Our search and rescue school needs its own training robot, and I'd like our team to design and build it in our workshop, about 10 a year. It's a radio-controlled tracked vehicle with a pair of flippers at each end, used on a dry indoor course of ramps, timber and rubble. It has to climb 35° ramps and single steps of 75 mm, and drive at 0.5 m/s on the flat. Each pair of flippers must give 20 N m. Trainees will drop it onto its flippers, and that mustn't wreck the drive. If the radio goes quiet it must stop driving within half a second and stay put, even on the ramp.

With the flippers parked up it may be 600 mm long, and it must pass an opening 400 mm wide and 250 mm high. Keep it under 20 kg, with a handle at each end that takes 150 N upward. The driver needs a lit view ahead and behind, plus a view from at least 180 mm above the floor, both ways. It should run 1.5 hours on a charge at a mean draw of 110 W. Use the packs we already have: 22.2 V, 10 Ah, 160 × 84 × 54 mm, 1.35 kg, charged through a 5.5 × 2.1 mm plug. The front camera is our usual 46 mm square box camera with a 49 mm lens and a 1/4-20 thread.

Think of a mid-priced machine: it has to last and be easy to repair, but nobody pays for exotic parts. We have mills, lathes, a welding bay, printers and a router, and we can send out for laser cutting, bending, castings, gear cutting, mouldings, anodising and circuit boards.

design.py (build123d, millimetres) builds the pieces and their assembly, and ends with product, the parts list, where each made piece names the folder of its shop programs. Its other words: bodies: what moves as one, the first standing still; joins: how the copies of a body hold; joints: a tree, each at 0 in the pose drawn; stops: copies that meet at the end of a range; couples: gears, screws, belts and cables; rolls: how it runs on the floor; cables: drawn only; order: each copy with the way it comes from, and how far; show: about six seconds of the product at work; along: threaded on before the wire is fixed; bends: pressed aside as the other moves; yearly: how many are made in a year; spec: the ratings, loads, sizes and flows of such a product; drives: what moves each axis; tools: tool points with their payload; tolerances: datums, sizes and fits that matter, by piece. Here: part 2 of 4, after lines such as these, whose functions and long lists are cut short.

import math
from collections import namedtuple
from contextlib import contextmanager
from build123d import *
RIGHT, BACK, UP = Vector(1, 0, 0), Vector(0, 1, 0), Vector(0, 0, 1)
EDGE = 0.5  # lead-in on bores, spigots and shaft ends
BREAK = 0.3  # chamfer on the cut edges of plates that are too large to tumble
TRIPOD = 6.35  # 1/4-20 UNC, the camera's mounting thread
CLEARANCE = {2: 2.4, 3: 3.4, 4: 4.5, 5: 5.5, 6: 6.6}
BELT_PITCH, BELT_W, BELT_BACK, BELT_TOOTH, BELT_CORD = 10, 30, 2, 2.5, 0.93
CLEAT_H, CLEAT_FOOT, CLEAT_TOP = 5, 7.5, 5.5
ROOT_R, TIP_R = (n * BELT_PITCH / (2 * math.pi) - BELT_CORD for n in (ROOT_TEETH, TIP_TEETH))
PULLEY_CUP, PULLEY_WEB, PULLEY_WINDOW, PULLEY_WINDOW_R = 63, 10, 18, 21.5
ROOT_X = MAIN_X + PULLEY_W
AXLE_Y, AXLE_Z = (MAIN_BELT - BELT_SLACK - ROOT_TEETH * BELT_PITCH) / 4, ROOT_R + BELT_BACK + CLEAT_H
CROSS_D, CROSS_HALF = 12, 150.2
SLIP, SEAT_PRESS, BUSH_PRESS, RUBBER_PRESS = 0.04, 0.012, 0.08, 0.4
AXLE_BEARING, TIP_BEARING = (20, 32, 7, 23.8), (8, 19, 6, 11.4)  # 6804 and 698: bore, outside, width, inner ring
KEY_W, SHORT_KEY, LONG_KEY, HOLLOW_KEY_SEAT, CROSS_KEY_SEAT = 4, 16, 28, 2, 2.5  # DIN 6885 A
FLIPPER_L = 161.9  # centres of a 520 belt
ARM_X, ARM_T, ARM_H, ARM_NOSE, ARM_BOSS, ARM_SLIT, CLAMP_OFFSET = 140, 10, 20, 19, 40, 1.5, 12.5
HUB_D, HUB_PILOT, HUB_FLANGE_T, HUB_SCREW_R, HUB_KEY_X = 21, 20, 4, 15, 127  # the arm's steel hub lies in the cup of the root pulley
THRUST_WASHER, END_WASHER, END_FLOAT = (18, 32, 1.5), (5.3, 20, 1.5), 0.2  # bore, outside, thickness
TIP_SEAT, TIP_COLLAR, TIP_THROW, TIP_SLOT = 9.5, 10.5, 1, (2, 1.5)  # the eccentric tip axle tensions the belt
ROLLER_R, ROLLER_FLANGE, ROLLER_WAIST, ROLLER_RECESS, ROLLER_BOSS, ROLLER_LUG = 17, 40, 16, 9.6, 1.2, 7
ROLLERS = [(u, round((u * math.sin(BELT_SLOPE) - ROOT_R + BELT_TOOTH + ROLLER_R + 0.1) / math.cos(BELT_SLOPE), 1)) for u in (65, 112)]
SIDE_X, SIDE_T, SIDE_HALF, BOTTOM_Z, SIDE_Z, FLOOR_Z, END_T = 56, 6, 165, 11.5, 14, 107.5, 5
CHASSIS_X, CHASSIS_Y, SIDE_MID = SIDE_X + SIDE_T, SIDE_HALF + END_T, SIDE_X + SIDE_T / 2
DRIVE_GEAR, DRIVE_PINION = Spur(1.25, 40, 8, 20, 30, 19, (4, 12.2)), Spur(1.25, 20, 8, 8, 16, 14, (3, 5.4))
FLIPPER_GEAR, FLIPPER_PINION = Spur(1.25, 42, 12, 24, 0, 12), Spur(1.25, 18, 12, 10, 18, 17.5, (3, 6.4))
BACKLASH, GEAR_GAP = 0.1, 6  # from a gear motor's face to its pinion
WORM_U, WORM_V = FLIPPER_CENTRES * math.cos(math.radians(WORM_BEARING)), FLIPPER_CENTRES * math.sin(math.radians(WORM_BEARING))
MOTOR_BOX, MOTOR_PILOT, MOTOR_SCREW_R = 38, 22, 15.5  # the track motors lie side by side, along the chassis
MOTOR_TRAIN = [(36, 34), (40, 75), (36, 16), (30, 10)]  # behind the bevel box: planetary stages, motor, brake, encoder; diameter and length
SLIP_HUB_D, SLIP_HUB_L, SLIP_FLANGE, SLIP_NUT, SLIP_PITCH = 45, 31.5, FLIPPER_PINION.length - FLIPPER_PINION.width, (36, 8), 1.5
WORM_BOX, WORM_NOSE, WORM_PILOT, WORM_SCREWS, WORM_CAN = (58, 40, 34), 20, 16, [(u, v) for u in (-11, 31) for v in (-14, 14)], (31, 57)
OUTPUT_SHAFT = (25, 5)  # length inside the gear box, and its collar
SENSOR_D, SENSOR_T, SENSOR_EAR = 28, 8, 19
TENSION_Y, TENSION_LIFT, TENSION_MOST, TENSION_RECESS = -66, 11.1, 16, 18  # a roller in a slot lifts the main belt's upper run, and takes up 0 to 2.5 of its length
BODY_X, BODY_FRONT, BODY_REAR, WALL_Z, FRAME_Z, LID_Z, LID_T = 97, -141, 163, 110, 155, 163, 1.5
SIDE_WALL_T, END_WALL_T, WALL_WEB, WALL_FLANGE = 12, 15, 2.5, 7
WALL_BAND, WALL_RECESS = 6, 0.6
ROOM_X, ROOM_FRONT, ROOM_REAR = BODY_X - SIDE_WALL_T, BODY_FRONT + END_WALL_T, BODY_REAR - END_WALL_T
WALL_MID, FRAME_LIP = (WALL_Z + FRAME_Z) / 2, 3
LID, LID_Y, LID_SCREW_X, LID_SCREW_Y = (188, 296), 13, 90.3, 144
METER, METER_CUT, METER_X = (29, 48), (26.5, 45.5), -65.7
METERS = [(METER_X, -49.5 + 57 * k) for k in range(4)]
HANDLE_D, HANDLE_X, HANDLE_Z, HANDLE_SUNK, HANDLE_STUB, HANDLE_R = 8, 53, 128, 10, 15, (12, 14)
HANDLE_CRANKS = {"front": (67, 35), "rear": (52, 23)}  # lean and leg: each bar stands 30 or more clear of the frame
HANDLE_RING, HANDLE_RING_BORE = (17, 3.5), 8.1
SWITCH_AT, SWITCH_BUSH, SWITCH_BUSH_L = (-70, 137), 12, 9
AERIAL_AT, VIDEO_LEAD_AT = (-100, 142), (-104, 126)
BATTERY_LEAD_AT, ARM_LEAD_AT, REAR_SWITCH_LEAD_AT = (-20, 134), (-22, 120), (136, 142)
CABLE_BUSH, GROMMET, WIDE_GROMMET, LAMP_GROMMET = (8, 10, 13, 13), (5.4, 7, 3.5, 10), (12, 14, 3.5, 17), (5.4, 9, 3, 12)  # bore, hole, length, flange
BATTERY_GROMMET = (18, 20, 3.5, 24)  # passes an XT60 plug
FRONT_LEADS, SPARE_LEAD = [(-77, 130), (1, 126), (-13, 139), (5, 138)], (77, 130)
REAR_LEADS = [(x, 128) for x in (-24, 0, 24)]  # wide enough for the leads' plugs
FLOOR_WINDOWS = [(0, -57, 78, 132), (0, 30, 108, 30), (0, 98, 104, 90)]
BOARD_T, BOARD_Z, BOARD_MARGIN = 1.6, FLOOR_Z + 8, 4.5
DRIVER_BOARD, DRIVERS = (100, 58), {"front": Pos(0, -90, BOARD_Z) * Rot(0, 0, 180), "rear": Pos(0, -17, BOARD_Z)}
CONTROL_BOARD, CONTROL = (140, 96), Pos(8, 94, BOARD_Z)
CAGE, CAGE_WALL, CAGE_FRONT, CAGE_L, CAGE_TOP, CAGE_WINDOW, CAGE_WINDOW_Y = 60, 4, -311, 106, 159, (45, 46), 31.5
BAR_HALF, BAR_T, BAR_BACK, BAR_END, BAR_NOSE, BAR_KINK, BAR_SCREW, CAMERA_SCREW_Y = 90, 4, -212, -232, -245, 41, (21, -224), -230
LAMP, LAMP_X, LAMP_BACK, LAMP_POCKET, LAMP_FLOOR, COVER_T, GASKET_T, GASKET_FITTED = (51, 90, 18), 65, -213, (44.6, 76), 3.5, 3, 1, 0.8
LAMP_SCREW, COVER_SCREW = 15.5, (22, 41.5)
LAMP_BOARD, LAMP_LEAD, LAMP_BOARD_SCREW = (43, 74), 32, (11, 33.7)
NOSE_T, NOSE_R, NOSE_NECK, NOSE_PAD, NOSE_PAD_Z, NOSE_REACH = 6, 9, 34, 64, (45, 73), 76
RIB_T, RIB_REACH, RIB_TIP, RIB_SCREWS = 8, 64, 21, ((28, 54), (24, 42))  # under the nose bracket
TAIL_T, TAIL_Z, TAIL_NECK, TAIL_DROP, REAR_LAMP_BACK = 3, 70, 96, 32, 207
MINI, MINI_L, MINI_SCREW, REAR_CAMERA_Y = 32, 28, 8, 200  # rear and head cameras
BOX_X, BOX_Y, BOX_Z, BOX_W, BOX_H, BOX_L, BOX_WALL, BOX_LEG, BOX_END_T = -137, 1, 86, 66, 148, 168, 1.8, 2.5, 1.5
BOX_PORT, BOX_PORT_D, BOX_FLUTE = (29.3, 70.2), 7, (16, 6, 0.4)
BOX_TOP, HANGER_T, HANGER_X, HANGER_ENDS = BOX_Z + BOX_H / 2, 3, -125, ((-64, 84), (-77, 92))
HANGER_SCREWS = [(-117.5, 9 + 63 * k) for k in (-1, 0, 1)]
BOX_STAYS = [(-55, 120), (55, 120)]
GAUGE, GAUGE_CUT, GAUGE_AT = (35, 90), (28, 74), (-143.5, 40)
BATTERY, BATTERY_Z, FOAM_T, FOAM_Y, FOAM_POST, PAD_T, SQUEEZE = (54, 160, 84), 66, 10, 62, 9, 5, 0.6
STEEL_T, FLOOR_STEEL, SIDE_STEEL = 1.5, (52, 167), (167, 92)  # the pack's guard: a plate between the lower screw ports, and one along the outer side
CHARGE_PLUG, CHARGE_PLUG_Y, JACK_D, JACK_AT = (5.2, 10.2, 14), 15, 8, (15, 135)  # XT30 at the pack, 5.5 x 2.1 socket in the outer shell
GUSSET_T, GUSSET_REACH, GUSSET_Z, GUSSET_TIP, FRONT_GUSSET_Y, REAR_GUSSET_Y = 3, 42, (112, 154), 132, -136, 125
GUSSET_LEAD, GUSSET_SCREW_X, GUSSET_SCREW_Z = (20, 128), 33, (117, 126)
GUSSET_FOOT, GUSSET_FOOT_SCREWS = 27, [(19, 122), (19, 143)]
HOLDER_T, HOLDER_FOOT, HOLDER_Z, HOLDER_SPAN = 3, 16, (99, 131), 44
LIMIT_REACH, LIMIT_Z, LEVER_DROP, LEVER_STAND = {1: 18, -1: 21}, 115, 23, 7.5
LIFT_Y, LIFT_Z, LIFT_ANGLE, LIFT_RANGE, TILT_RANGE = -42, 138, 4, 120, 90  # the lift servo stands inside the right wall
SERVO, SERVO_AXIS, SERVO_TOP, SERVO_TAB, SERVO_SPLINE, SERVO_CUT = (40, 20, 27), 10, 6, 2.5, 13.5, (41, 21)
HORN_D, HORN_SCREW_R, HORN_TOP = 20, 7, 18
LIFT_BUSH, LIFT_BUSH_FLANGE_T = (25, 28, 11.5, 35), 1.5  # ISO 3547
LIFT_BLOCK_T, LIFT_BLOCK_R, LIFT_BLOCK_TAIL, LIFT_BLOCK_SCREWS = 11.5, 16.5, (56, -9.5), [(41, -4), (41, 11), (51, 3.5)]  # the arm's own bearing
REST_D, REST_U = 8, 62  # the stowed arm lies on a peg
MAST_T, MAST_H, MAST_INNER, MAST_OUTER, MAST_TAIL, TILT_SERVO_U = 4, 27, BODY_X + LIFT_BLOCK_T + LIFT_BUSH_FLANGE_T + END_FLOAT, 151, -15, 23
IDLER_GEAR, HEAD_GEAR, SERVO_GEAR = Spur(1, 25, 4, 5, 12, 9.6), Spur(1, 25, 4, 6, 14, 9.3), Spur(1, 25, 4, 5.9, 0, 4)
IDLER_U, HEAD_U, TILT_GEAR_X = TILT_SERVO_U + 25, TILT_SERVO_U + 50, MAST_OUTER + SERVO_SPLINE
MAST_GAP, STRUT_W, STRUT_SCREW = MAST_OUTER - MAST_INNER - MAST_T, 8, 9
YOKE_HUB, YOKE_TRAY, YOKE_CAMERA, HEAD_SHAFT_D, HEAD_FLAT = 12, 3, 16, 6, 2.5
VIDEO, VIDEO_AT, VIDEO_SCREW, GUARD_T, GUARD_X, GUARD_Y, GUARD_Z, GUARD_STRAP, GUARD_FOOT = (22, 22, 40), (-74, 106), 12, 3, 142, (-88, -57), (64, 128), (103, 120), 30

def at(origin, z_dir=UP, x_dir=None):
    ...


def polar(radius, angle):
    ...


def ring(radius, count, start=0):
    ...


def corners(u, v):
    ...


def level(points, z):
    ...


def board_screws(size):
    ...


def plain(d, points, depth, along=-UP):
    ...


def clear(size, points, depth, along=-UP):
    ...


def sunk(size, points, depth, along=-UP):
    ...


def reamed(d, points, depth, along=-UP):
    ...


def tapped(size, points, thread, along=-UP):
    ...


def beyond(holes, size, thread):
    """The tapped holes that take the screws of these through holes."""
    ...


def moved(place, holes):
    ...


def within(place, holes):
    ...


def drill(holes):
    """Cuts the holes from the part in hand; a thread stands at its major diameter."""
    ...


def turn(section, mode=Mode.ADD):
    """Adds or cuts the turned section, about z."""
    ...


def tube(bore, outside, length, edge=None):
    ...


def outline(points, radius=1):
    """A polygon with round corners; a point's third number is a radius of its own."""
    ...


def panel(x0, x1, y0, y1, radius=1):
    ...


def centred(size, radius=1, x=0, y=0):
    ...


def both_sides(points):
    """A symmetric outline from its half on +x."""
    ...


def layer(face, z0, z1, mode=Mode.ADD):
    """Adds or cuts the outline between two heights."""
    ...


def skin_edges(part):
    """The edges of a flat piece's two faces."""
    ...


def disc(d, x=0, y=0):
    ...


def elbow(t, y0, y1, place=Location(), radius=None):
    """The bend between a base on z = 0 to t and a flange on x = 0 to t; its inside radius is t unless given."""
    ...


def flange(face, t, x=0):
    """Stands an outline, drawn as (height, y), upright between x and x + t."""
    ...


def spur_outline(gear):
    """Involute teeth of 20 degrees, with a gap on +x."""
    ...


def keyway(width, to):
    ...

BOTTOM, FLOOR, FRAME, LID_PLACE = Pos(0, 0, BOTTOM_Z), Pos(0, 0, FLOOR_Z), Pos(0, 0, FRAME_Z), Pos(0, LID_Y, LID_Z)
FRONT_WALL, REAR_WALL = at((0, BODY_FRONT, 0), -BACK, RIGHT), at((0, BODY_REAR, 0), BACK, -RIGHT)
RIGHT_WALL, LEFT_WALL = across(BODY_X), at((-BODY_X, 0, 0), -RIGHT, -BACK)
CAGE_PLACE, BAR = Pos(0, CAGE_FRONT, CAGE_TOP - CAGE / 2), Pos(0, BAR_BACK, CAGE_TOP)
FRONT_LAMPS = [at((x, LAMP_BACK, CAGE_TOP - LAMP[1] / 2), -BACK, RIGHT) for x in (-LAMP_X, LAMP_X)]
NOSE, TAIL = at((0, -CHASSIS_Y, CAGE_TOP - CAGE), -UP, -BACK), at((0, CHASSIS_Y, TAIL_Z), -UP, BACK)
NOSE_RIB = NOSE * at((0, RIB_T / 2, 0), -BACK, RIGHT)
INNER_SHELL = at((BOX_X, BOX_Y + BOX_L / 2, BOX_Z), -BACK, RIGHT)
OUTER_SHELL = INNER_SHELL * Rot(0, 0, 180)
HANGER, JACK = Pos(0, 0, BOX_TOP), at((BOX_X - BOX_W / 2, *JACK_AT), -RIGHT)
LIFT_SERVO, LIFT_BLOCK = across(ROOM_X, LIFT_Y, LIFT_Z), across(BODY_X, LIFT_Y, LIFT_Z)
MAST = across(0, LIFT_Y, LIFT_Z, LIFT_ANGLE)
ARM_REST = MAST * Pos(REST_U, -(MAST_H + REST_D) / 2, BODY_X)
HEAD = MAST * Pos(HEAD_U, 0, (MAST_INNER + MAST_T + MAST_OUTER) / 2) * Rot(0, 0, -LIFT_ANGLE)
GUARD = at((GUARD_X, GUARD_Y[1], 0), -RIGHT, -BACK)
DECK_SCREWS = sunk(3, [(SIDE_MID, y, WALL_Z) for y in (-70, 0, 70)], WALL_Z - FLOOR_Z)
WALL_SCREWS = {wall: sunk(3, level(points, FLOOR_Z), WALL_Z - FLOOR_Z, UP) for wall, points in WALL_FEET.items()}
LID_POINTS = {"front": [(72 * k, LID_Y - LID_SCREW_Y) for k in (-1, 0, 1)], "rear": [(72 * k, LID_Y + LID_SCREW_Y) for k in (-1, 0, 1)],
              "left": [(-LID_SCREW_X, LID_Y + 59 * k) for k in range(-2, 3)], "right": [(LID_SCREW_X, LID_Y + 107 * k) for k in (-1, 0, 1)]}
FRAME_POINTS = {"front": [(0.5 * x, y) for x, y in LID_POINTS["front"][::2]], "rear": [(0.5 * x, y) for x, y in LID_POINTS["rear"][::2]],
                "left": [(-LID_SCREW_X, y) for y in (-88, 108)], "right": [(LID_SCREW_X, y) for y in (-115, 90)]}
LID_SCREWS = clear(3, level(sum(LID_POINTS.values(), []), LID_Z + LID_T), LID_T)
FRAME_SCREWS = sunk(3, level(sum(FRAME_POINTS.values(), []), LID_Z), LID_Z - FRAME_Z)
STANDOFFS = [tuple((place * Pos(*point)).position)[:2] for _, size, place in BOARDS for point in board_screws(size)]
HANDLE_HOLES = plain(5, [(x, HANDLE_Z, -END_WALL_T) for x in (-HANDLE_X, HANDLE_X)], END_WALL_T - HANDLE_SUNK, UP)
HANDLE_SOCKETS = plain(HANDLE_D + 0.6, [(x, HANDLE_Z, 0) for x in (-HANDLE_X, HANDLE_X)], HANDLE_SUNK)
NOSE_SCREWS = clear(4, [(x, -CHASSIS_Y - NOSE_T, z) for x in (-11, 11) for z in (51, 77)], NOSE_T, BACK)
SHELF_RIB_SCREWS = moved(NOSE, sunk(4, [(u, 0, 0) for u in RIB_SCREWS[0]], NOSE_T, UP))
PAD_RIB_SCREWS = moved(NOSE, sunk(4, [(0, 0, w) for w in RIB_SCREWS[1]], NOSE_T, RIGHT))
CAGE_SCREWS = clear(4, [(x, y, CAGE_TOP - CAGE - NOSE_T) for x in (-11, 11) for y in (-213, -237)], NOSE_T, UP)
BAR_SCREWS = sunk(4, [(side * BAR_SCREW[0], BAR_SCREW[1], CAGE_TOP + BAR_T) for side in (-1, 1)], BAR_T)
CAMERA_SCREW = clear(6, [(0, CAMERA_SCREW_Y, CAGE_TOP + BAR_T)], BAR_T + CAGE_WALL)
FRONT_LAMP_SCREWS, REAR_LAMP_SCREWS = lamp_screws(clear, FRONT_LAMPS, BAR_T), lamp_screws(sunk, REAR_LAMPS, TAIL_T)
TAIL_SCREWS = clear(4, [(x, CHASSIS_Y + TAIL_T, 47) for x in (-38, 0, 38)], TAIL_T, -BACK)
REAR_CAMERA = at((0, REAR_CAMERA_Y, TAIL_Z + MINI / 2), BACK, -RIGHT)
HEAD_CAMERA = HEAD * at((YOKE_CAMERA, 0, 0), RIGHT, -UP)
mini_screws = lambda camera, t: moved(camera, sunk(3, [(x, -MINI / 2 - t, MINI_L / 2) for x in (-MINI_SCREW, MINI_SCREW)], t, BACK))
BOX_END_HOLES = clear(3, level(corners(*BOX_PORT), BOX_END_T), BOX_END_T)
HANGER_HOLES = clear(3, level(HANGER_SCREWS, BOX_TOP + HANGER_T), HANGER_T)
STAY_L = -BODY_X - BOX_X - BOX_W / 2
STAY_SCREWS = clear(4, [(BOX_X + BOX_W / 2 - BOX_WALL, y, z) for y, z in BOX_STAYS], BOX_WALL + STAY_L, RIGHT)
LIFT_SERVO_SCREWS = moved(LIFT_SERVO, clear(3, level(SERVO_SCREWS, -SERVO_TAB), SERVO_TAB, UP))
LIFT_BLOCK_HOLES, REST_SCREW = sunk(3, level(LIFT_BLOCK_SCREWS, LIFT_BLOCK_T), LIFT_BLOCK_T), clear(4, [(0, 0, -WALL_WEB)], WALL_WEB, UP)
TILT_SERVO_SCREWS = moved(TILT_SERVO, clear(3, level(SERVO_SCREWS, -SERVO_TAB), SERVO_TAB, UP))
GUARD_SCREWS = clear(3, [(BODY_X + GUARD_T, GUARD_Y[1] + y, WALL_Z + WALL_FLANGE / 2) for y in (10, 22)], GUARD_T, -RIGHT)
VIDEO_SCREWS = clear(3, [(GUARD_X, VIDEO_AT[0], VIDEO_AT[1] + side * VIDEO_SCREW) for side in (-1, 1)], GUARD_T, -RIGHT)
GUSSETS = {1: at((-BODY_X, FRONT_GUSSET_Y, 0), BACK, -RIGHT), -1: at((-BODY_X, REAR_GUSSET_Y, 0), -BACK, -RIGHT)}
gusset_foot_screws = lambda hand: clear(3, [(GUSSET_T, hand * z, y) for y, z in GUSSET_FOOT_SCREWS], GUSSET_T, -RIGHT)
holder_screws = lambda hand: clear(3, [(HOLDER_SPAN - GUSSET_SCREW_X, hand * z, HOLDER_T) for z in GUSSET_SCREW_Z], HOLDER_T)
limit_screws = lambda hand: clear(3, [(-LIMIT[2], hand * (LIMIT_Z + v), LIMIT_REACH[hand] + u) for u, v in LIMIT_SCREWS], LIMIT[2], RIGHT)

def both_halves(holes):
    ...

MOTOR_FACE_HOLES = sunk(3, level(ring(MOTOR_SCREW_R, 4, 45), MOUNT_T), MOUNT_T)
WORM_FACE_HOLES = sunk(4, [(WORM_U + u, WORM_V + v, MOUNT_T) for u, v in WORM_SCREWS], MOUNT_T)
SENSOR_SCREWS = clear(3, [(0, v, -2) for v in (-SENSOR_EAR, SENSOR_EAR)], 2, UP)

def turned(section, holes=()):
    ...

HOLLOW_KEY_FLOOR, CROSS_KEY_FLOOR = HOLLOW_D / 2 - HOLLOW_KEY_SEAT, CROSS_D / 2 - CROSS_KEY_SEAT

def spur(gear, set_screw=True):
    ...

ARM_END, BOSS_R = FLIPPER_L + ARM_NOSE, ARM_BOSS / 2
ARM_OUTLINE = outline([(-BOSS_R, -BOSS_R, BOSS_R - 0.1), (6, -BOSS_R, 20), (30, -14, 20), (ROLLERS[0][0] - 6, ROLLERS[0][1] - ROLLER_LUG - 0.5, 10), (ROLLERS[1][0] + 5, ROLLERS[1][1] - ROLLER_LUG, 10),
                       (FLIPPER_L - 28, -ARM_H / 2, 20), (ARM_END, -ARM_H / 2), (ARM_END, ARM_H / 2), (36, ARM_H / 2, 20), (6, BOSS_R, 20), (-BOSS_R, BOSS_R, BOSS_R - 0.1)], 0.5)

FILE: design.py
CLAMP_HOLE = clear(4, [(FLIPPER_L + CLAMP_OFFSET, -ARM_H / 2, ARM_T / 2)], ARM_H / 2, BACK)
HUB_SEAT, AXLE_SEAT = (reamed(d, [(u, v, ARM_T)], ARM_T)[0]._replace(sink=d + 2 * EDGE) for d, u, v in ((HUB_PILOT, 0, 0), (TIP_BEARING[0], FLIPPER_L, TIP_THROW)))
HUB_SCREWS = ring(HUB_SCREW_R, 4, 45)
ARM_HOLES = [AXLE_SEAT, *tapped(5, level(HUB_SCREWS, ARM_T), ARM_T), *tapped(6, level(ROLLERS, ARM_T), ARM_T), *CLAMP_HOLE, *beyond(CLAMP_HOLE, 4, ARM_H / 2)]


def make_flipper_arm():
    """Its root is screwed to the hub; its tip is slit, and pinched shut on the tip axle."""
    with BuildPart() as part:
        layer(ARM_OUTLINE, 0, ARM_T)
        drill([HUB_SEAT, *ARM_HOLES])
        layer(panel(FLIPPER_L, ARM_END, -ARM_SLIT / 2, ARM_SLIT / 2, 0), 0, ARM_T, Mode.SUBTRACT)
    return part.part


THRUST_X = ROOT_X + PULLEY_WEB + END_FLOAT
HUB_NOSE, HUB_SHOULDER = THRUST_X + 0.2 - ARM_X, THRUST_X + THRUST_WASHER[2] - ARM_X
FLIPPER_HUB = [(CROSS_D, HUB_NOSE, 0.3), (THRUST_WASHER[0] - 0.1, HUB_NOSE, 0.3), (THRUST_WASHER[0] - 0.1, HUB_SHOULDER), (HUB_D, HUB_SHOULDER), (HUB_D, -HUB_FLANGE_T), (ARM_BOSS, -HUB_FLANGE_T, EDGE),
               (ARM_BOSS, 0, EDGE), (HUB_PILOT - SLIP / 2, 0), (HUB_PILOT - SLIP / 2, ARM_T, EDGE), (CROSS_D, ARM_T, 0.3)]
HUB_HOLES, HUB_KEYWAY = clear(5, level(HUB_SCREWS, -HUB_FLANGE_T), HUB_FLANGE_T, UP), (KEY_W, CROSS_KEY_FLOOR + KEY_W + 0.3)


def make_flipper_hub():
    """z = 0 is the arm's inner face. Its nose carries the thrust washer that keeps the pulleys on their shaft."""
    with BuildPart() as part:
        turn(FLIPPER_HUB)
        layer(keyway(*HUB_KEYWAY), HUB_NOSE, ARM_T, Mode.SUBTRACT)
        drill(HUB_HOLES)
    return part.part


# Upper body
FLOOR_HOLES = within(FLOOR, [*both_halves(DECK_SCREWS), *sum(WALL_SCREWS.values(), []), *plain(4.2, level(STANDOFFS, WALL_Z), WALL_Z - FLOOR_Z)])
FLOOR_T, TONGUE = WALL_Z - FLOOR_Z, CHASSIS_X + 1
FLOOR_OUTLINE = outline(both_sides([(TONGUE, -CHASSIS_Y), (TONGUE, BODY_FRONT), (BODY_X, BODY_FRONT), (BODY_X, BODY_REAR), (TONGUE, BODY_REAR), (TONGUE, CHASSIS_Y)]), 1.5)
FLOOR_OPENINGS = [centred(size, 6, x, y) for x, y, *size in FLOOR_WINDOWS]


def make_floor_plate():
    with BuildPart() as part:
        layer(FLOOR_OUTLINE, 0, FLOOR_T)
        for opening in FLOOR_OPENINGS:
            layer(opening, 0, FLOOR_T, Mode.SUBTRACT)
        chamfer(skin_edges(part), BREAK)
        drill(FLOOR_HOLES)
    return part.part


Wall = namedtuple("Wall", "start end t pockets holes windows", defaults=((),))


def wall_holes(name, place):
    return within(place, [*beyond(WALL_SCREWS[name], 3, WALL_FLANGE + 1), *tapped(3, level(LID_POINTS[name] + FRAME_POINTS[name], FRAME_Z), WALL_FLANGE + 2)])


def end_wall(name, place, leads, grommet):
    pockets = [(-BODY_X + 4, -HANDLE_X - 8), (-HANDLE_X + 8, HANDLE_X - 8), (HANDLE_X + 8, BODY_X - 4)]
    ways = plain(grommet[1], level(leads, 0), WALL_WEB)
    return Wall(-BODY_X, BODY_X, END_WALL_T, pockets, [*wall_holes(name, place), *HANDLE_SOCKETS, *HANDLE_HOLES, *ways])


def through(d, x, point, t=WALL_WEB):
    return plain(d, [(x, *point)], t, RIGHT if x < 0 else -RIGHT)


FRONT_WALL_PLAN, REAR_WALL_PLAN = end_wall("front", FRONT_WALL, [*FRONT_LEADS, SPARE_LEAD], GROMMET), end_wall("rear", REAR_WALL, REAR_LEADS, WIDE_GROMMET)
LEFT_WALL_PLAN = Wall(-ROOM_REAR, -ROOM_FRONT, SIDE_WALL_T, [(-ROOM_REAR + 3, -112), (-100, -61), (-49, 49), (61, 111)], wall_holes("left", LEFT_WALL) + within(LEFT_WALL, [
    *beyond(STAY_SCREWS, 4, SIDE_WALL_T), *[h for hand, place in GUSSETS.items() for h in beyond(moved(place, gusset_foot_screws(hand)), 3, 8)],
    *through(GROMMET[1], -BODY_X, AERIAL_AT), *through(BATTERY_GROMMET[1], -BODY_X, BATTERY_LEAD_AT), *through(GROMMET[1], -BODY_X, REAR_SWITCH_LEAD_AT)]))
RIGHT_WALL_PLAN = Wall(ROOM_FRONT, ROOM_REAR, SIDE_WALL_T, [(ROOM_FRONT + 3, LIFT_Y - 17.5), (LIFT_Y + LIFT_BLOCK_TAIL[0], ROOM_REAR - 3)], wall_holes("right", RIGHT_WALL) + within(RIGHT_WALL, [
    *beyond(LIFT_SERVO_SCREWS, 3, 7), *beyond(GUARD_SCREWS, 3, 7), *beyond(moved(LIFT_BLOCK, LIFT_BLOCK_HOLES), 3, SIDE_WALL_T), *moved(ARM_REST, clear(4, [(0, 0, 0)], WALL_WEB)),
    *through(SWITCH_BUSH + 0.2, BODY_X, SWITCH_AT), *through(CABLE_BUSH[1], BODY_X, ARM_LEAD_AT, SIDE_WALL_T), *through(WIDE_GROMMET[1], BODY_X, VIDEO_LEAD_AT)]), [centred(SERVO_CUT, 3.2, LIFT_Y + SERVO_AXIS, LIFT_Z)])


def wall_pockets(wall):
    return [panel(u0, u1, WALL_Z + WALL_FLANGE, FRAME_Z - WALL_FLANGE, 4.5) for u0, u1 in wall.pockets]


def wall_recess(wall):
    return panel(wall.start + 2.5, wall.end - 2.5, WALL_Z + WALL_BAND, FRAME_Z - WALL_BAND, 4.5) if wall.t == END_WALL_T else None


def body_wall(wall):
    """A channel: the flanges take the screws of floor, frame and lid."""
    with BuildPart() as part:
        layer(panel(wall.start, wall.end, WALL_Z, FRAME_Z, 0), -wall.t, 0)
        for pocket in wall_pockets(wall):
            layer(pocket, -wall.t, -WALL_WEB, Mode.SUBTRACT)
        if recess := wall_recess(wall):
            layer(recess, -WALL_RECESS, 0, Mode.SUBTRACT)
        for window in wall.windows:
            layer(window, -wall.t, 0, Mode.SUBTRACT)
        drill(wall.holes)
    return part.part


def make_front_wall():
    return body_wall(FRONT_WALL_PLAN)


def make_rear_wall():
    return body_wall(REAR_WALL_PLAN)


def make_left_wall():
    return body_wall(LEFT_WALL_PLAN)


def make_right_wall():
    return body_wall(RIGHT_WALL_PLAN)


FRAME_T = LID_Z - FRAME_Z
FRAME_OUTLINE = panel(-BODY_X - FRAME_LIP, BODY_X + FRAME_LIP, BODY_FRONT - FRAME_LIP, BODY_REAR + FRAME_LIP, 1.5)
FRAME_OPENING, LID_OUTLINE = panel(-ROOM_X, ROOM_X, ROOM_FRONT, ROOM_REAR, 4), centred(LID, 2)
FRAME_SEAT = panel(-BODY_X - FRAME_LIP - 8, -ROOM_X + 8, HANGER_ENDS[1][0] - 0.3, HANGER_ENDS[1][1] + 0.3, 0)
FRAME_HOLES = within(FRAME, [*FRAME_SCREWS, *[h._replace(at=h.at - UP * LID_T, depth=FRAME_T) for h in LID_SCREWS]])


def make_lid_frame():
    with BuildPart() as part:
        layer(FRAME_OUTLINE, 0, FRAME_T)
        layer(FRAME_OPENING, 0, FRAME_T, Mode.SUBTRACT)
        chamfer(skin_edges(part), BREAK)
        layer(FRAME_SEAT, FRAME_T - HANGER_T, FRAME_T, Mode.SUBTRACT)
        drill(FRAME_HOLES)
    return part.part


def make_lid():
    with BuildPart() as part:
        layer(LID_OUTLINE, 0, LID_T)
        chamfer(skin_edges(part), BREAK)
        for x, y in METERS:
            layer(centred(METER_CUT, 0.5, x, y - LID_Y), 0, LID_T, Mode.SUBTRACT)
        drill(within(LID_PLACE, LID_SCREWS))
    return part.part


HANDLE_THREADS = tapped(4, [(x, 0, 0) for x in (-HANDLE_X, HANDLE_X)], 9, UP)
HANDLE_BAR = 2 * (HANDLE_X - HANDLE_R[1])


def handle(angle, leg_length):
    """Leaves the wall along z, and is cranked up toward y."""
    (crank, corner), lean = HANDLE_R, Vector(0, *polar(1, angle)[::-1])
    with BuildPart() as part:
        with BuildLine() as path:
            for x in (-HANDLE_X, HANDLE_X):
                stub = Line((x, 0, 0), (x, 0, HANDLE_STUB))
                knee = TangentArc(stub @ 1, stub @ 1 + Vector(0, crank * (1 - lean.Z), crank * lean.Y), tangent=UP)
                leg = Line(knee @ 1, knee @ 1 + lean * leg_length)
                top = TangentArc(leg @ 1, leg @ 1 + lean * corner - RIGHT * math.copysign(corner, x), tangent=lean)
            Line(top @ 1, top @ 1 - RIGHT * HANDLE_BAR)
        with BuildSketch():
            with Locations((-HANDLE_X, 0)):
                Circle(HANDLE_D / 2)
        sweep(path=path.wire())
        drill(HANDLE_THREADS)
    return part.part


def make_handle():
    return handle(*HANDLE_CRANKS["front"])


def make_rear_handle():
    return handle(*HANDLE_CRANKS["rear"])


HANDLE_COLLAR = [(HANDLE_RING_BORE, 0), (HANDLE_RING[0], 0), (*HANDLE_RING, 1.5), (HANDLE_RING_BORE, HANDLE_RING[1], 0.3)]


def make_handle_collar():
    return turned(HANDLE_COLLAR)


def circuit_board(size, screws, radius=3):
    with BuildPart() as part:
        layer(centred(size, radius), 0, BOARD_T)
        drill(plain(3.2, level(screws, BOARD_T), BOARD_T))
    return part.part


def make_driver_board():
    return circuit_board(DRIVER_BOARD, board_screws(DRIVER_BOARD))


def make_control_board():
    return circuit_board(CONTROL_BOARD, board_screws(CONTROL_BOARD))


# Cameras and lamps
LAMP_BOARD_SCREWS = corners(*LAMP_BOARD_SCREW)
LAMP_ROOM = centred(LAMP_POCKET, 4.5)
COVER_HOLES = clear(2, level(corners(*COVER_SCREW), LAMP[2] + GASKET_FITTED + COVER_T), GASKET_FITTED + COVER_T)
LAMP_HOLES = [*beyond(COVER_HOLES, 2, 6), *tapped(3, level(LAMP_BOARD_SCREWS, 0), LAMP_FLOOR, UP), *plain(LAMP_GROMMET[1], [(0, LAMP_LEAD, 0)], LAMP_FLOOR, UP),
              *within(FRONT_LAMPS[0], beyond(FRONT_LAMP_SCREWS[:2], 3, (LAMP[1] - LAMP_POCKET[1]) / 2))]


def make_lamp_housing():
    with BuildPart() as part:
        layer(centred(LAMP, 2), 0, LAMP[2])
        layer(LAMP_ROOM, LAMP_FLOOR, LAMP[2], Mode.SUBTRACT)
        drill(LAMP_HOLES)
    return part.part


def make_lamp_cover():
    with BuildPart() as part:
        layer(centred(LAMP, 2), 0, COVER_T)
        drill(clear(2, level(corners(*COVER_SCREW), COVER_T), COVER_T))
    return part.part


def make_lamp_gasket():
    with BuildPart() as part:
        layer(centred(LAMP, 2), 0, GASKET_T)
        layer(LAMP_ROOM, 0, GASKET_T, Mode.SUBTRACT)
        drill(clear(2, level(corners(*COVER_SCREW), GASKET_T), GASKET_T))
    return part.part


def make_lamp_board():
    return circuit_board(LAMP_BOARD, LAMP_BOARD_SCREWS, 4)


CAGE_OPENING = centred(CAGE_WINDOW, 5, 0, CAGE_WINDOW_Y)
CAGE_HOLES = within(CAGE_PLACE, [*beyond(CAGE_SCREWS + BAR_SCREWS, 4, CAGE_WALL), *clear(6, [(0, CAMERA_SCREW_Y, CAGE_TOP)], CAGE_WALL)])


def make_camera_cage():
    with BuildPart() as part:
        with BuildSketch(Plane.XZ):
            Rectangle(CAGE, CAGE)
            Rectangle(CAGE - 2 * CAGE_WALL, CAGE - 2 * CAGE_WALL, mode=Mode.SUBTRACT)
        extrude(amount=-CAGE_L)
        for angle in (-90, 0, 90):
            window = CAGE_OPENING.moved(Pos(0, 0, CAGE / 2)).rotate(Axis.Y, angle)
            extrude(window, -CAGE_WALL, mode=Mode.SUBTRACT)
        drill(CAGE_HOLES)
    return part.part


BAR_HOLES = within(BAR, [*BAR_SCREWS, *FRONT_LAMP_SCREWS, CAMERA_SCREW[0]._replace(depth=BAR_T)])


def make_crossbar():
    with BuildPart() as part:
        layer(outline(both_sides([(BAR_KINK, BAR_NOSE - BAR_BACK, 10), (BAR_HALF, BAR_END - BAR_BACK), (BAR_HALF, 0)]), 1.5), 0, BAR_T)
        drill(BAR_HOLES)
    return part.part


def lying(points):
    """A symmetric outline about the x axis from its half on +y."""
    return [*points, *[(p[0], -p[1], *p[2:]) for p in reversed(points)]]


NOSE_HOLES = within(NOSE, NOSE_SCREWS + CAGE_SCREWS + SHELF_RIB_SCREWS + PAD_RIB_SCREWS)


def make_nose_bracket():
    top, bend, neck, pad = CAGE_TOP - CAGE, NOSE_T + NOSE_R, NOSE_NECK / 2, NOSE_PAD / 2
    with BuildPart() as part:
        layer(outline(lying([(bend, neck, 0), (NOSE_REACH, neck)]), 4), 0, NOSE_T)
        elbow(NOSE_T, -neck, neck, radius=NOSE_R)
        flange(outline(lying([(bend, neck, 0), (top - NOSE_PAD_Z[1], neck), (top - NOSE_PAD_Z[1], pad), (top - NOSE_PAD_Z[0], pad)]), 3), NOSE_T)
        drill(NOSE_HOLES)
    return part.part


RIB_HOLES = within(NOSE_RIB, beyond(SHELF_RIB_SCREWS + PAD_RIB_SCREWS, 4, 11.5))


def make_nose_rib():
    """Props the nose bracket's shelf against its pad."""
    foot, relief = CAGE_TOP - CAGE - NOSE_PAD_Z[0], NOSE_T + NOSE_R - 2
    with BuildPart() as part:
        layer(outline([(NOSE_T, relief), (relief, NOSE_T), (RIB_REACH, NOSE_T), (RIB_REACH, RIB_TIP, 8), (2 * NOSE_T, foot, 8), (NOSE_T, foot)]), 0, RIB_T)
        drill(RIB_HOLES)
    return part.part


TAIL_HOLES = within(TAIL, TAIL_SCREWS + REAR_LAMP_SCREWS + mini_screws(REAR_CAMERA, TAIL_T))


def make_tail_bracket():
    bend, neck, wing, near = 2 * TAIL_T, TAIL_NECK / 2, LAMP_X + LAMP[0] / 2, REAR_LAMP_BACK - CHASSIS_Y - 2
    with BuildPart() as part:
        layer(outline(lying([(bend, neck, 0), (14, neck, 8), (near, wing), (near + LAMP[2] + 5, wing)]), 3), 0, TAIL_T)
        elbow(TAIL_T, -neck, neck)
        flange(outline(lying([(bend, neck, 0), (TAIL_DROP, neck)]), 3), TAIL_T)
        drill(TAIL_HOLES)
    return part.part


# Battery box
def shell_section():
    """Half of a split case profile: screw ports in the corners, a flute in each leg, and a lap at the seam."""
    w, h, lap = BOX_W / 2, BOX_H / 2, 1.5
    with BuildSketch(mode=Mode.PRIVATE) as section:
        add(outline([(0, -h, 0), (w, -h), (w, h), (0, h, 0)], 1.5))
        add(panel(0, w - BOX_WALL, BOX_LEG - h, h - BOX_LEG, 0), mode=Mode.SUBTRACT)
        for side in (-1, 1):
            port = (BOX_PORT[0], side * BOX_PORT[1])
            add(centred((BOX_PORT_D - 1, BOX_PORT_D - 1), 2, *port))
            with Locations(Location(port, 180 + side * 45)):
                Circle(1.25, mode=Mode.SUBTRACT)
                Rectangle(BOX_PORT_D / 2 + 0.5, 1.2, align=(Align.MIN, Align.CENTER), mode=Mode.SUBTRACT)
            add(centred((BOX_FLUTE[1], 2 * BOX_FLUTE[2]), 0, BOX_FLUTE[0], side * h), mode=Mode.SUBTRACT)
        add(panel(-lap, 0, h - BOX_LEG, h - BOX_LEG / 2 - 0.35, 0))
        add(panel(0, lap + 0.2, -h + BOX_LEG / 2, -h + BOX_LEG, 0), mode=Mode.SUBTRACT)
    return section.sketch.face()


GAUGE_OPENING = centred(GAUGE_CUT, 3.5, *GAUGE_AT).moved(Pos(0, 0, BOX_TOP))
SHELL_PORTS = [h for z, way in ((0, UP), (BOX_L, -UP)) for h in tapped(3, [(BOX_PORT[0], side * BOX_PORT[1], z) for side in (-1, 1)], 9, way)]

OUTER_SHELL_HOLES = SHELL_PORTS + within(OUTER_SHELL, plain(JACK_D + 0.2, [(BOX_X - BOX_W / 2, *JACK_AT)], BOX_WALL, RIGHT))
INNER_SHELL_HOLES = SHELL_PORTS + within(INNER_SHELL, [*clear(3, level(HANGER_SCREWS, BOX_TOP), BOX_LEG), *clear(4, [(BOX_X + BOX_W / 2, *p) for p in BOX_STAYS], BOX_WALL, -RIGHT),
                                                       *plain(BATTERY_GROMMET[1], [(BOX_X + BOX_W / 2, *BATTERY_LEAD_AT)], BOX_WALL, -RIGHT)])


def box_shell(place, holes):
    section = shell_section()
    with BuildPart() as part:
        layer(section, 0, BOX_L)
        extrude(GAUGE_OPENING.moved(place.inverse()), -BOX_LEG, mode=Mode.SUBTRACT)
        drill(holes)
    return part.part


def make_inner_shell():
    return box_shell(INNER_SHELL, INNER_SHELL_HOLES)


def make_outer_shell():
    return box_shell(OUTER_SHELL, OUTER_SHELL_HOLES)


def make_box_end():
    with BuildPart() as part:
        layer(centred((BOX_W, BOX_H), 1.5), 0, BOX_END_T)
        drill(BOX_END_HOLES)
    return part.part


HANGER_LID_HOLES = clear(3, level([p for p in LID_POINTS["left"] if HANGER_ENDS[1][0] < p[1] < HANGER_ENDS[1][1]], LID_Z), HANGER_T)


def make_box_hanger():
    """Lies in the frame's seat, under the lid and three of its screws."""
    (tip0, tip1), (root0, root1), lip = *HANGER_ENDS, -BODY_X - FRAME_LIP
    with BuildPart() as part:
        layer(outline([(HANGER_X, tip0), (lip, root0), (-ROOM_X, root0), (-ROOM_X, root1), (lip, root1), (HANGER_X, tip1)]), 0, HANGER_T)
        drill(within(HANGER, HANGER_HOLES + HANGER_LID_HOLES))
    return part.part


BOX_STAY = tube(CLEARANCE[4], 10, STAY_L, 0.3)


def make_box_stay():
    return turned(BOX_STAY)


def make_battery_frame():
    """Stands on the floor guard, and is recessed for the side guard; its two posts reach up under the screw ports."""
    w, low, yoke = BOX_W / 2 - BOX_WALL, BOX_Z - BOX_H / 2 + BOX_LEG + STEEL_T - BATTERY_Z, BATTERY[2] / 2 + 26
    high = BOX_Z + BOX_PORT[1] - (BOX_PORT_D - 1) / 2 - BATTERY_Z
    with BuildPart() as part:
        layer(outline(both_sides([(w - 6, low), (w - 6, low + 4.5), (w, low + 4.5), (w, high), (w - FOAM_POST, high), (w - FOAM_POST, yoke, 4)])), 0, FOAM_T)
        layer(centred((BATTERY[0] - 2 * SQUEEZE, BATTERY[2] - 2 * SQUEEZE), 3), 0, FOAM_T, Mode.SUBTRACT)
        layer(panel(-w - 1, STEEL_T - w, -SIDE_STEEL[1] / 2 - 0.2, SIDE_STEEL[1] / 2 + 0.2, 0), 0, FOAM_T, Mode.SUBTRACT)
    return part.part


def guard_plate(size):
    with BuildPart() as part:
        layer(centred(size, 2), 0, STEEL_T)
    return part.part


def make_battery_floor_guard():
    """Is bonded to the inner shell, and reaches over the outer one's floor."""
    return guard_plate(FLOOR_STEEL)


def make_battery_side_guard():
    """Is bonded to the outer shell."""
    return guard_plate(SIDE_STEEL)


def make_battery_pad():
    with BuildPart() as part:
        layer(centred((BATTERY[0] - 8, BATTERY[2] - 14), 4), 0, PAD_T)
    return part.part


# Flipper limit switches
def handed(points, hand):
    return [(p[0], hand * p[1], *p[2:]) for p in points]


def gusset_holes(hand):
    lead = plain(GROMMET[1], level([GUSSET_LEAD] if hand > 0 else [], GUSSET_T), GUSSET_T)
    return [*gusset_foot_screws(hand), *tapped(3, [(GUSSET_SCREW_X, hand * z, GUSSET_T) for z in GUSSET_SCREW_Z], GUSSET_T), *lead]


def gusset(hand):
    bend, (low, high) = 2 * GUSSET_T, GUSSET_Z
    with BuildPart() as part:
        layer(outline(handed([(bend, low, 0), (GUSSET_REACH, low), (GUSSET_REACH, GUSSET_TIP), (bend, high, 0)], hand)), 0, GUSSET_T)
        elbow(GUSSET_T, *sorted((hand * low, hand * high)))
        flange(outline(handed([(bend, low, 0), (GUSSET_FOOT, low), (GUSSET_FOOT, high), (bend, high, 0)], hand), 2), GUSSET_T)
        drill(gusset_holes(hand))
    return part.part


def make_front_gusset():
    return gusset(1)


def make_rear_gusset():
    return gusset(-1)


def holder_holes(hand):
    return [*holder_screws(hand), *beyond(limit_screws(hand), 3, HOLDER_T)]


def switch_holder(hand):
    bend, low, (drop, high), near, far = 2 * HOLDER_T, GUSSET_Z[0], HOLDER_Z, LIMIT_REACH[hand] - 9, LIMIT_REACH[hand] + 9
    with BuildPart() as part:
        layer(outline(handed([(bend, low, 0), (HOLDER_FOOT, low), (HOLDER_FOOT, high), (bend, high, 0)], hand)), 0, HOLDER_T)
        elbow(HOLDER_T, *sorted((hand * low, hand * high)))
        flange(outline(handed([(bend, low, 0), (near, low), (near, drop), (far, drop, 3), (far, high), (bend, high, 0)], hand)), HOLDER_T)
        drill(holder_holes(hand))
    return part.part


def make_front_switch_holder():
    return switch_holder(1)


def make_rear_switch_holder():
    return switch_holder(-1)


# Camera arm
def lift_block_outline():
    r, (tail, waist) = LIFT_BLOCK_R, LIFT_BLOCK_TAIL
    return outline([(-r, -r, r - 0.1), (r + waist, -r, r - 0.5), (2 * (r + waist), waist, 7), (tail, waist), (tail, r), (-r, r, r - 0.1)], 3)


def make_lift_block():
    """Carries the arm's bush outside the wall, so that the servo's spline takes only torque."""
    with BuildPart() as part:
        layer(lift_block_outline(), 0, LIFT_BLOCK_T)
        drill([plain(LIFT_BUSH[1], [(0, 0, LIFT_BLOCK_T)], LIFT_BLOCK_T)[0]._replace(sink=LIFT_BUSH[1] + 2 * EDGE), *LIFT_BLOCK_HOLES])
    return part.part


LIFT_HUB_L = LIFT_BUSH[2]
HORN_RECESS = ROOM_X + HORN_TOP - (MAST_INNER - LIFT_HUB_L)
LIFT_HUB = [(HORN_D + 0.1, 0, 0.3), (LIFT_BUSH[0] - SLIP, 0, EDGE), (LIFT_BUSH[0] - SLIP, LIFT_HUB_L, EDGE), (8, LIFT_HUB_L), (8, HORN_RECESS), (HORN_D + 0.1, HORN_RECESS)]
LIFT_HUB_HOLES = clear(3, level(ring(HORN_SCREW_R, 4, 45), LIFT_HUB_L), LIFT_HUB_L - HORN_RECESS)


def make_lift_hub():
    """A cup over the servo's horn; it runs in the bush."""
    return turned(LIFT_HUB, LIFT_HUB_HOLES)


REST_PEG, REST_THREAD = tube(0, REST_D, MAST_INNER + MAST_T - 0.4 - BODY_X, EDGE), beyond(REST_SCREW, 4, 9)


def make_arm_rest():
    return turned(REST_PEG, REST_THREAD)


HORN_HOLES = sunk(3, level(ring(HORN_SCREW_R, 4, 45), MAST_T), MAST_T)
STRUT_POINTS = [(IDLER_U, v) for v in (-STRUT_SCREW, STRUT_SCREW)]
INNER_STRUT_HOLES, OUTER_STRUT_HOLES = sunk(3, level(STRUT_POINTS, 0), MAST_T, UP), sunk(3, level(STRUT_POINTS, MAST_T), MAST_T)
HEAD_BORE = reamed(HEAD_SHAFT_D, [(HEAD_U, 0, MAST_T)], MAST_T)
INNER_CHEEK_HOLES = [*HORN_HOLES, *INNER_STRUT_HOLES, *HEAD_BORE]
OUTER_CHEEK_HOLES = [*OUTER_STRUT_HOLES, *HEAD_BORE, *tapped(4, [(IDLER_U, 0, MAST_T)], MAST_T), *within(MAST * Pos(0, 0, MAST_OUTER), beyond(TILT_SERVO_SCREWS, 3, MAST_T))]


def cheek_outline(tail_radius):
    nose = HEAD_U + MAST_H / 2
    return outline(lying([(MAST_TAIL, MAST_H / 2, tail_radius), (nose, MAST_H / 2, MAST_H / 2 - 1)]))


def make_inner_cheek():
    with BuildPart() as part:
        layer(cheek_outline(MAST_H / 2 - 1), 0, MAST_T)
        drill(INNER_CHEEK_HOLES)
    return part.part


def make_outer_cheek():
    with BuildPart() as part:
        layer(cheek_outline(1), 0, MAST_T)
        layer(centred(SERVO_CUT, 2, TILT_SERVO_U - SERVO_AXIS), 0, MAST_T, Mode.SUBTRACT)
        drill(OUTER_CHEEK_HOLES)
    return part.part


STRUT_HOLES = [h for z, way in ((0, UP), (MAST_GAP, -UP)) for h in tapped(3, [(0, v, z) for _, v in STRUT_POINTS], 7, way)] + plain(5, [(0, 0, MAST_GAP)], 2)


def make_arm_strut():
    with BuildPart() as part:
        layer(centred((STRUT_W, MAST_H), 0), 0, MAST_GAP)
        drill(STRUT_HOLES)
    return part.part


YOKE_HALF, YOKE_LOW = MAST_GAP / 2 - 0.2, -MINI / 2 - YOKE_TRAY
YOKE_SET_SCREW = tapped(3, [(0, YOKE_HUB / 2 + 1, 0)], YOKE_HUB / 2, -BACK)
YOKE_HOLES = [*reamed(HEAD_SHAFT_D, [(0, 0, YOKE_HALF)], 2 * YOKE_HALF), *YOKE_SET_SCREW, *within(HEAD, mini_screws(HEAD_CAMERA, YOKE_TRAY))]


def yoke_outline():
    hub, top, nose = YOKE_HUB / 2, YOKE_HUB / 2 + 1, YOKE_CAMERA + MINI_L
    return outline([(-hub, YOKE_LOW), (nose, YOKE_LOW), (nose, -MINI / 2), (hub, -MINI / 2, 6.5), (hub, top, 2), (-hub, top, 2)], 0.8)


def make_camera_yoke():
    with BuildPart() as part:
        layer(yoke_outline(), -YOKE_HALF, YOKE_HALF)
        drill(YOKE_HOLES)
    return part.part


HEAD_SHAFT = tube(0, HEAD_SHAFT_D - SLIP, TILT_GEAR_X - MAST_INNER, 0.3)
HEAD_FLATS = [(MAST_T + MAST_GAP / 2, 8), (TILT_GEAR_X - MAST_INNER - (HEAD_GEAR.width + HEAD_GEAR.length) / 2, 5)]


def make_head_shaft():
    with BuildPart() as part:
        turn(HEAD_SHAFT)
        for z, length in HEAD_FLATS:
            layer(panel(-HEAD_SHAFT_D, HEAD_SHAFT_D, HEAD_FLAT, HEAD_SHAFT_D, 0), z - length / 2, z + length / 2, Mode.SUBTRACT)
    return part.part


def make_idler_gear():
    return spur(IDLER_GEAR, set_screw=False)


def make_head_gear():
    return spur(HEAD_GEAR)


GUARD_SPAN, GUARD_HOLES = GUARD_X - BODY_X, within(GUARD, GUARD_SCREWS + VIDEO_SCREWS)


def make_transmitter_guard():
    """A plate on a cranked strap."""
    t, bend, (low, high), length = GUARD_T, 2 * GUARD_T, GUARD_STRAP, GUARD_Y[1] - GUARD_Y[0]
    with BuildPart() as part:
        layer(outline([(bend, low, 0), (9, low), (9, GUARD_Z[0]), (length, GUARD_Z[0]), (length, GUARD_Z[1]), (12, GUARD_Z[1]), (9, high), (bend, high, 0)], 1.5), 0, t)
        elbow(t, low, high)
        flange(panel(bend, GUARD_SPAN - bend, low, high, 0), t)
        elbow(t, low, high, Pos(t, 0, GUARD_SPAN) * Rot(0, 180, 0))
        layer(outline([(-t, low, 0), (-t, high, 0), (t - GUARD_FOOT, high), (t - GUARD_FOOT, low)], 2), GUARD_SPAN - t, GUARD_SPAN)
        drill(GUARD_HOLES)
    return part.part


# Bought parts
MAIN_WHEELS = [(0, 0, ROOT_R), (AXLE_Y + TENSION_Y, ROOT_R + TENSION_LIFT - BELT_TOOTH - ROLLER_R, ROLLER_R + BELT_TOOTH), (2 * AXLE_Y, 0, ROOT_R)]
FLIPPER_WHEELS = [(0, 0, ROOT_R), (FLIPPER_L, 0, TIP_R)]


def make_belt(wheels, phase=0.0):
    """Clockwise round the wheels, which are (x, y, radius); the cleats are welded to the back."""
    pairs = list(zip(wheels, wheels[1:] + wheels[:1]))
    normals = [math.degrees(math.atan2(b[1] - a[1], b[0] - a[0]) + math.acos((a[2] - b[2]) / math.dist(a[:2], b[:2]))) for a, b in pairs]
    rim = lambda wheel, angle, grown=0: Vector(wheel[:2]) + polar(wheel[2] + grown, angle)
    legs = []
    for (a, b), before, normal in zip(pairs, normals[-1:] + normals, normals):
        wrap = (before - normal) % 360
        legs.append((a, b, normal, wrap, math.radians(wrap) * (a[2] + BELT_CORD), (rim(b, normal) - rim(a, normal)).length))
    length = sum(arc + run for *_, arc, run in legs)
    count, start = round(length / BELT_PITCH), math.radians((normals[-1] - 180) % 360) * (ROOT_R + BELT_CORD)

    def station(s):
        s = (start + s) % length
        for a, b, normal, wrap, arc, run in legs:
            if s <= arc:
                return Location(rim(a, angle := normal + wrap * (1 - s / arc)), angle)
            if s <= arc + run:
                return Location(rim(a, normal) + (rim(b, normal) - rim(a, normal)) * ((s - arc) / run), normal)
            s -= arc + run

    def loop(grown):
        arcs = [Edge.make_three_point_arc(*[rim(a, normal + wrap * k, grown) for k in (0, 0.5, 1)]) for a, _, normal, wrap, *_ in legs]
        face = Face(Wire(arcs + [Edge.make_line(rim(a, normal, grown), rim(b, normal, grown)) for a, b, normal, *_ in legs]))
        return face if face.normal_at().Z > 0 else -face

    tooth = outline(lying([(0.5, 2.8), (-BELT_TOOTH, 1.7)]), 0)
    cleat = outline(lying([(BELT_BACK - 0.6, CLEAT_FOOT / 2), (BELT_BACK + CLEAT_H, CLEAT_TOP / 2)]), 0)
    stations = [station((k + phase) * length / count) for k in range(count)]
    with BuildPart() as part:
        with BuildSketch():
            add(loop(BELT_BACK))
            add(loop(0), mode=Mode.SUBTRACT)
            add([tooth.moved(s) for s in stations] + [cleat.moved(s) for s in stations[::2]])
        extrude(amount=BELT_W)
    return part.part


SCREW_HEADS = {"ISO4762": {3: (5.5, 3), 4: (7, 4), 5: (8.5, 5)}, "ISO7380": {4: (7.6, 2.2), 5: (9.5, 2.75)}, "ISO7045": {2: (4, 1.6), 3: (5.6, 2.4), TRIPOD: (12.5, 4.4)}}


def make_screw(standard, d, length):
    if standard == "ISO10642":
        head, top = [(d, -0.62 * d), (2.24 * d, 0), (0, 0)], 0
    elif standard == "ISO4026":
        head, top = [(d, 0), (0, 0)], 0
    else:
        across_head, top = SCREW_HEADS[standard][d]
        crown = [(across_head, top, 0.1 * d)] if standard == "ISO4762" else [(across_head, 0.35 * top), (0.85 * across_head, 0.72 * top), (0.55 * across_head, top)]
        head = [(d, 0), (across_head, 0), *crown, (0, top)]
    with BuildPart() as part:
        turn([(0, -length), (d, -length, 0.12 * d), *head])
        with BuildSketch(Plane.XY.offset(top)):
            if standard == "ISO7045":
                Rectangle(d, 0.22 * d)
                Rectangle(0.22 * d, d)
            else:
                RegularPolygon((0.78 if standard == "ISO4762" else 0.5 if standard == "ISO4026" else 0.62) * d / 2, 6, major_radius=False)
        extrude(amount=-0.42 * d, mode=Mode.SUBTRACT)
    return part.part


def make_shoulder_screw(d, length, thread_d, thread_l, head_d, head_l):
    """z = 0 is the shoulder's end; the thread points to -z."""
    with BuildPart() as part:
        turn([(0, -thread_l), (thread_d, -thread_l, EDGE), (thread_d, 0), (d - SLIP, 0), (d - SLIP, length), (head_d, length), (head_d, length + head_l, EDGE), (0, length + head_l)])
        with BuildSketch(Plane.XY.offset(length + head_l)):
            RegularPolygon(d / 4, 6, major_radius=False)
        extrude(amount=-head_l / 2, mode=Mode.SUBTRACT)
    return part.part


def make_nut(d, flats, height):
    with BuildPart() as part:
        with BuildSketch():
            RegularPolygon(flats / 2, 6, major_radius=False)
            Circle(d / 2, mode=Mode.SUBTRACT)
        extrude(amount=height)
    return part.part


def make_ring(bore, outside, length, edge=None):
    return turned(tube(bore, outside, length, edge))


def make_inner_ring(bearing):
    return make_ring(bearing[0], bearing[3], bearing[2])


def make_outer_ring(bearing):
    return turned([(bearing[3] + 0.5, 0), (bearing[1], 0, 0.3), (bearing[1], bearing[2], 0.3), (bearing[3] + 0.5, bearing[2])])


def make_bush(bush, oversize=BUSH_PRESS, flange_t=1):
    """The flange stands on z = 0."""
    bore, outside, length, collar = bush
    return turned([(bore, flange_t - length), (outside + oversize, flange_t - length, 0.3), (outside + oversize, 0), (collar, 0), (collar, flange_t), (bore, flange_t)])


def make_key(length):
    with BuildPart() as part:
        with BuildSketch(Plane((0, 0, 0), UP, RIGHT)):
            SlotOverall(length, KEY_W)
        extrude(amount=KEY_W)
    return part.part


SLIP_SCREW = tapped(3, [(0, SLIP_HUB_D / 2, 2.5)], (SLIP_HUB_D - CROSS_D) / 2 + 1, -BACK)
SLIP_NUT_Z = SLIP_FLANGE + FLIPPER_GEAR.width


def make_slip_hub():
    """Flange with its lining, the gear's seat, and the nut's thread."""
    seat, start = FLIPPER_GEAR.bore - SLIP, SLIP_HUB_L - SLIP_NUT[1] - 2
    with BuildPart() as part:
        turn([(CROSS_D, 0, 0.3), (SLIP_HUB_D, 0, EDGE), (SLIP_HUB_D, SLIP_FLANGE), (seat, SLIP_FLANGE), (seat, start), (FLIPPER_GEAR.bore, start), (FLIPPER_GEAR.bore, SLIP_HUB_L, EDGE), (CROSS_D, SLIP_HUB_L, 0.3)])
        layer(keyway(*HUB_KEYWAY), 0, SLIP_HUB_L, Mode.SUBTRACT)
        drill(SLIP_SCREW)
    return part.part


def make_slip_nut():
    """Lining, pressure plate, disc springs and adjusting nut."""
    (d, height), length, bore = SLIP_NUT, SLIP_HUB_L - SLIP_NUT_Z, FLIPPER_GEAR.bore
    return turned([(bore + 0.2, 0), (SLIP_HUB_D, 0), (SLIP_HUB_D, 4), (d - 4, length - height), (d, length - height), (d, length, EDGE), (bore, length), (bore, length - height), (bore + 0.2, length - height)])


MOTOR_THREADS, WORM_THREADS = beyond(MOTOR_FACE_HOLES, 3, 7), beyond(moved(Pos(-WORM_U, -WORM_V), WORM_FACE_HOLES), 4, 7)


def output_seat(pinion):
    """Cuts a gearmotor's room for its shaft, which a collar holds in."""
    (sunk_length, collar), bore = OUTPUT_SHAFT, pinion.bore + 0.1
    turn([(0, -sunk_length), (bore + 4, -sunk_length), (bore + 4, collar + 0.1 - sunk_length), (bore, collar + 0.1 - sunk_length), (bore, 3), (0, 3)], Mode.SUBTRACT)


def make_drive_motor():
    """The output face of the bevel box is z = 0; planetary stages, motor, brake and encoder follow each other toward -x."""
    start = MOTOR_BOX / 2
    with BuildPart() as part:
        layer(centred((MOTOR_BOX, MOTOR_BOX), 3), -MOTOR_BOX, 0)
        turn(tube(0, MOTOR_PILOT - SLIP, 3))
        for d, length in MOTOR_TRAIN:
            with Locations(at((-start, 0, -MOTOR_BOX / 2), -RIGHT)):
                Cylinder(d / 2, length, align=(Align.CENTER, Align.CENTER, Align.MIN))
            start += length
        output_seat(DRIVE_PINION)
        drill(MOTOR_THREADS)
    return part.part


def make_worm_motor():
    with BuildPart() as part:
        layer(centred(WORM_BOX, 5, WORM_BOX[0] / 2 - WORM_NOSE), -WORM_BOX[2], 0)
        turn(tube(0, WORM_PILOT - SLIP, 3))
        with Locations(at((WORM_BOX[0] - WORM_NOSE, 4, -WORM_BOX[2] / 2), RIGHT)):
            Cylinder(WORM_CAN[0] / 2, WORM_CAN[1], align=(Align.CENTER, Align.CENTER, Align.MIN))
        output_seat(FLIPPER_PINION)
        drill(WORM_THREADS)
    return part.part


def make_output_shaft(pinion):
    """A gearmotor's shaft with its key."""
    (width, to), (sunk_length, collar), d, end = pinion.key, OUTPUT_SHAFT, pinion.bore - 0.02, GEAR_GAP + pinion.length
    with BuildPart() as part:
        turn([(0, -sunk_length), (d + 4, -sunk_length), (d + 4, collar - sunk_length), (d, collar - sunk_length), (d, end, EDGE), (0, end)])
        layer(keyway(width, to - 0.2), GEAR_GAP + 1, GEAR_GAP + pinion.length - 2)
    return part.part


def make_angle_sensor():
    with BuildPart() as part:
        layer(disc(SENSOR_D), -SENSOR_T, 0)
        layer(centred((8, 2 * SENSOR_EAR + 8), 3.9), -2, 0)
        layer(disc(CROSS_D + 4.1), -SENSOR_T, 0, Mode.SUBTRACT)
        drill(SENSOR_SCREWS)
    return part.part


def make_sensor_rotor():
    bore = CROSS_D - SLIP - SEAT_PRESS
    return turned([(bore, -SENSOR_T), (CROSS_D + 4, -SENSOR_T), (CROSS_D + 4, -0.3), (bore, -0.3)])


def make_servo():
    """z = 0 is the upper face of the tabs, and z is the output's axis."""
    with BuildPart() as part:
        layer(centred(SERVO, 2.5, SERVO_AXIS), -SERVO[2], SERVO_TOP)
        layer(centred((SERVO[0] + 14, SERVO[1] - 1), 1.5, SERVO_AXIS), -SERVO_TAB, 0)
        layer(disc(12), SERVO_TOP, SERVO_TOP + 1.5)
        drill([*within(LIFT_SERVO, LIFT_SERVO_SCREWS), *plain(SERVO_GEAR.bore + 0.1, [(0, 0, SERVO_TOP + 1.5)], 17.5)])
    return part.part


SPLINE_THREAD, HORN_THREADS = tapped(3, [(0, 0, SERVO_SPLINE)], 7), tapped(3, level(ring(HORN_SCREW_R, 4, 45), HORN_TOP), HORN_TOP - SERVO_SPLINE)


def make_servo_spline():
    return turned([(0, -10), (SERVO_GEAR.bore, -10), (SERVO_GEAR.bore, SERVO_SPLINE), (0, SERVO_SPLINE)], SPLINE_THREAD)


def make_servo_horn():
    low, bore = SERVO_SPLINE - 4, SERVO_GEAR.bore
    return turned([(bore, low), (9, low), (9, SERVO_SPLINE), (HORN_D, SERVO_SPLINE), (HORN_D, HORN_TOP), (6.5, HORN_TOP), (6.5, SERVO_SPLINE + 1.5), (3.2, SERVO_SPLINE + 1.5), (3.2, SERVO_SPLINE), (bore, SERVO_SPLINE)], HORN_THREADS)


def make_servo_gear():
    teeth = spur_outline(SERVO_GEAR)
    with BuildPart() as part:
        layer(teeth, 0, SERVO_GEAR.width)
        layer(disc(9), SERVO_GEAR.width, SERVO_GEAR.width + 1)
        drill([*plain(SERVO_GEAR.bore, [(0, 0, 0)], SERVO_GEAR.width, UP), *plain(3.2, [(0, 0, 0)], SERVO_GEAR.width + 1, UP)])
    return part.part
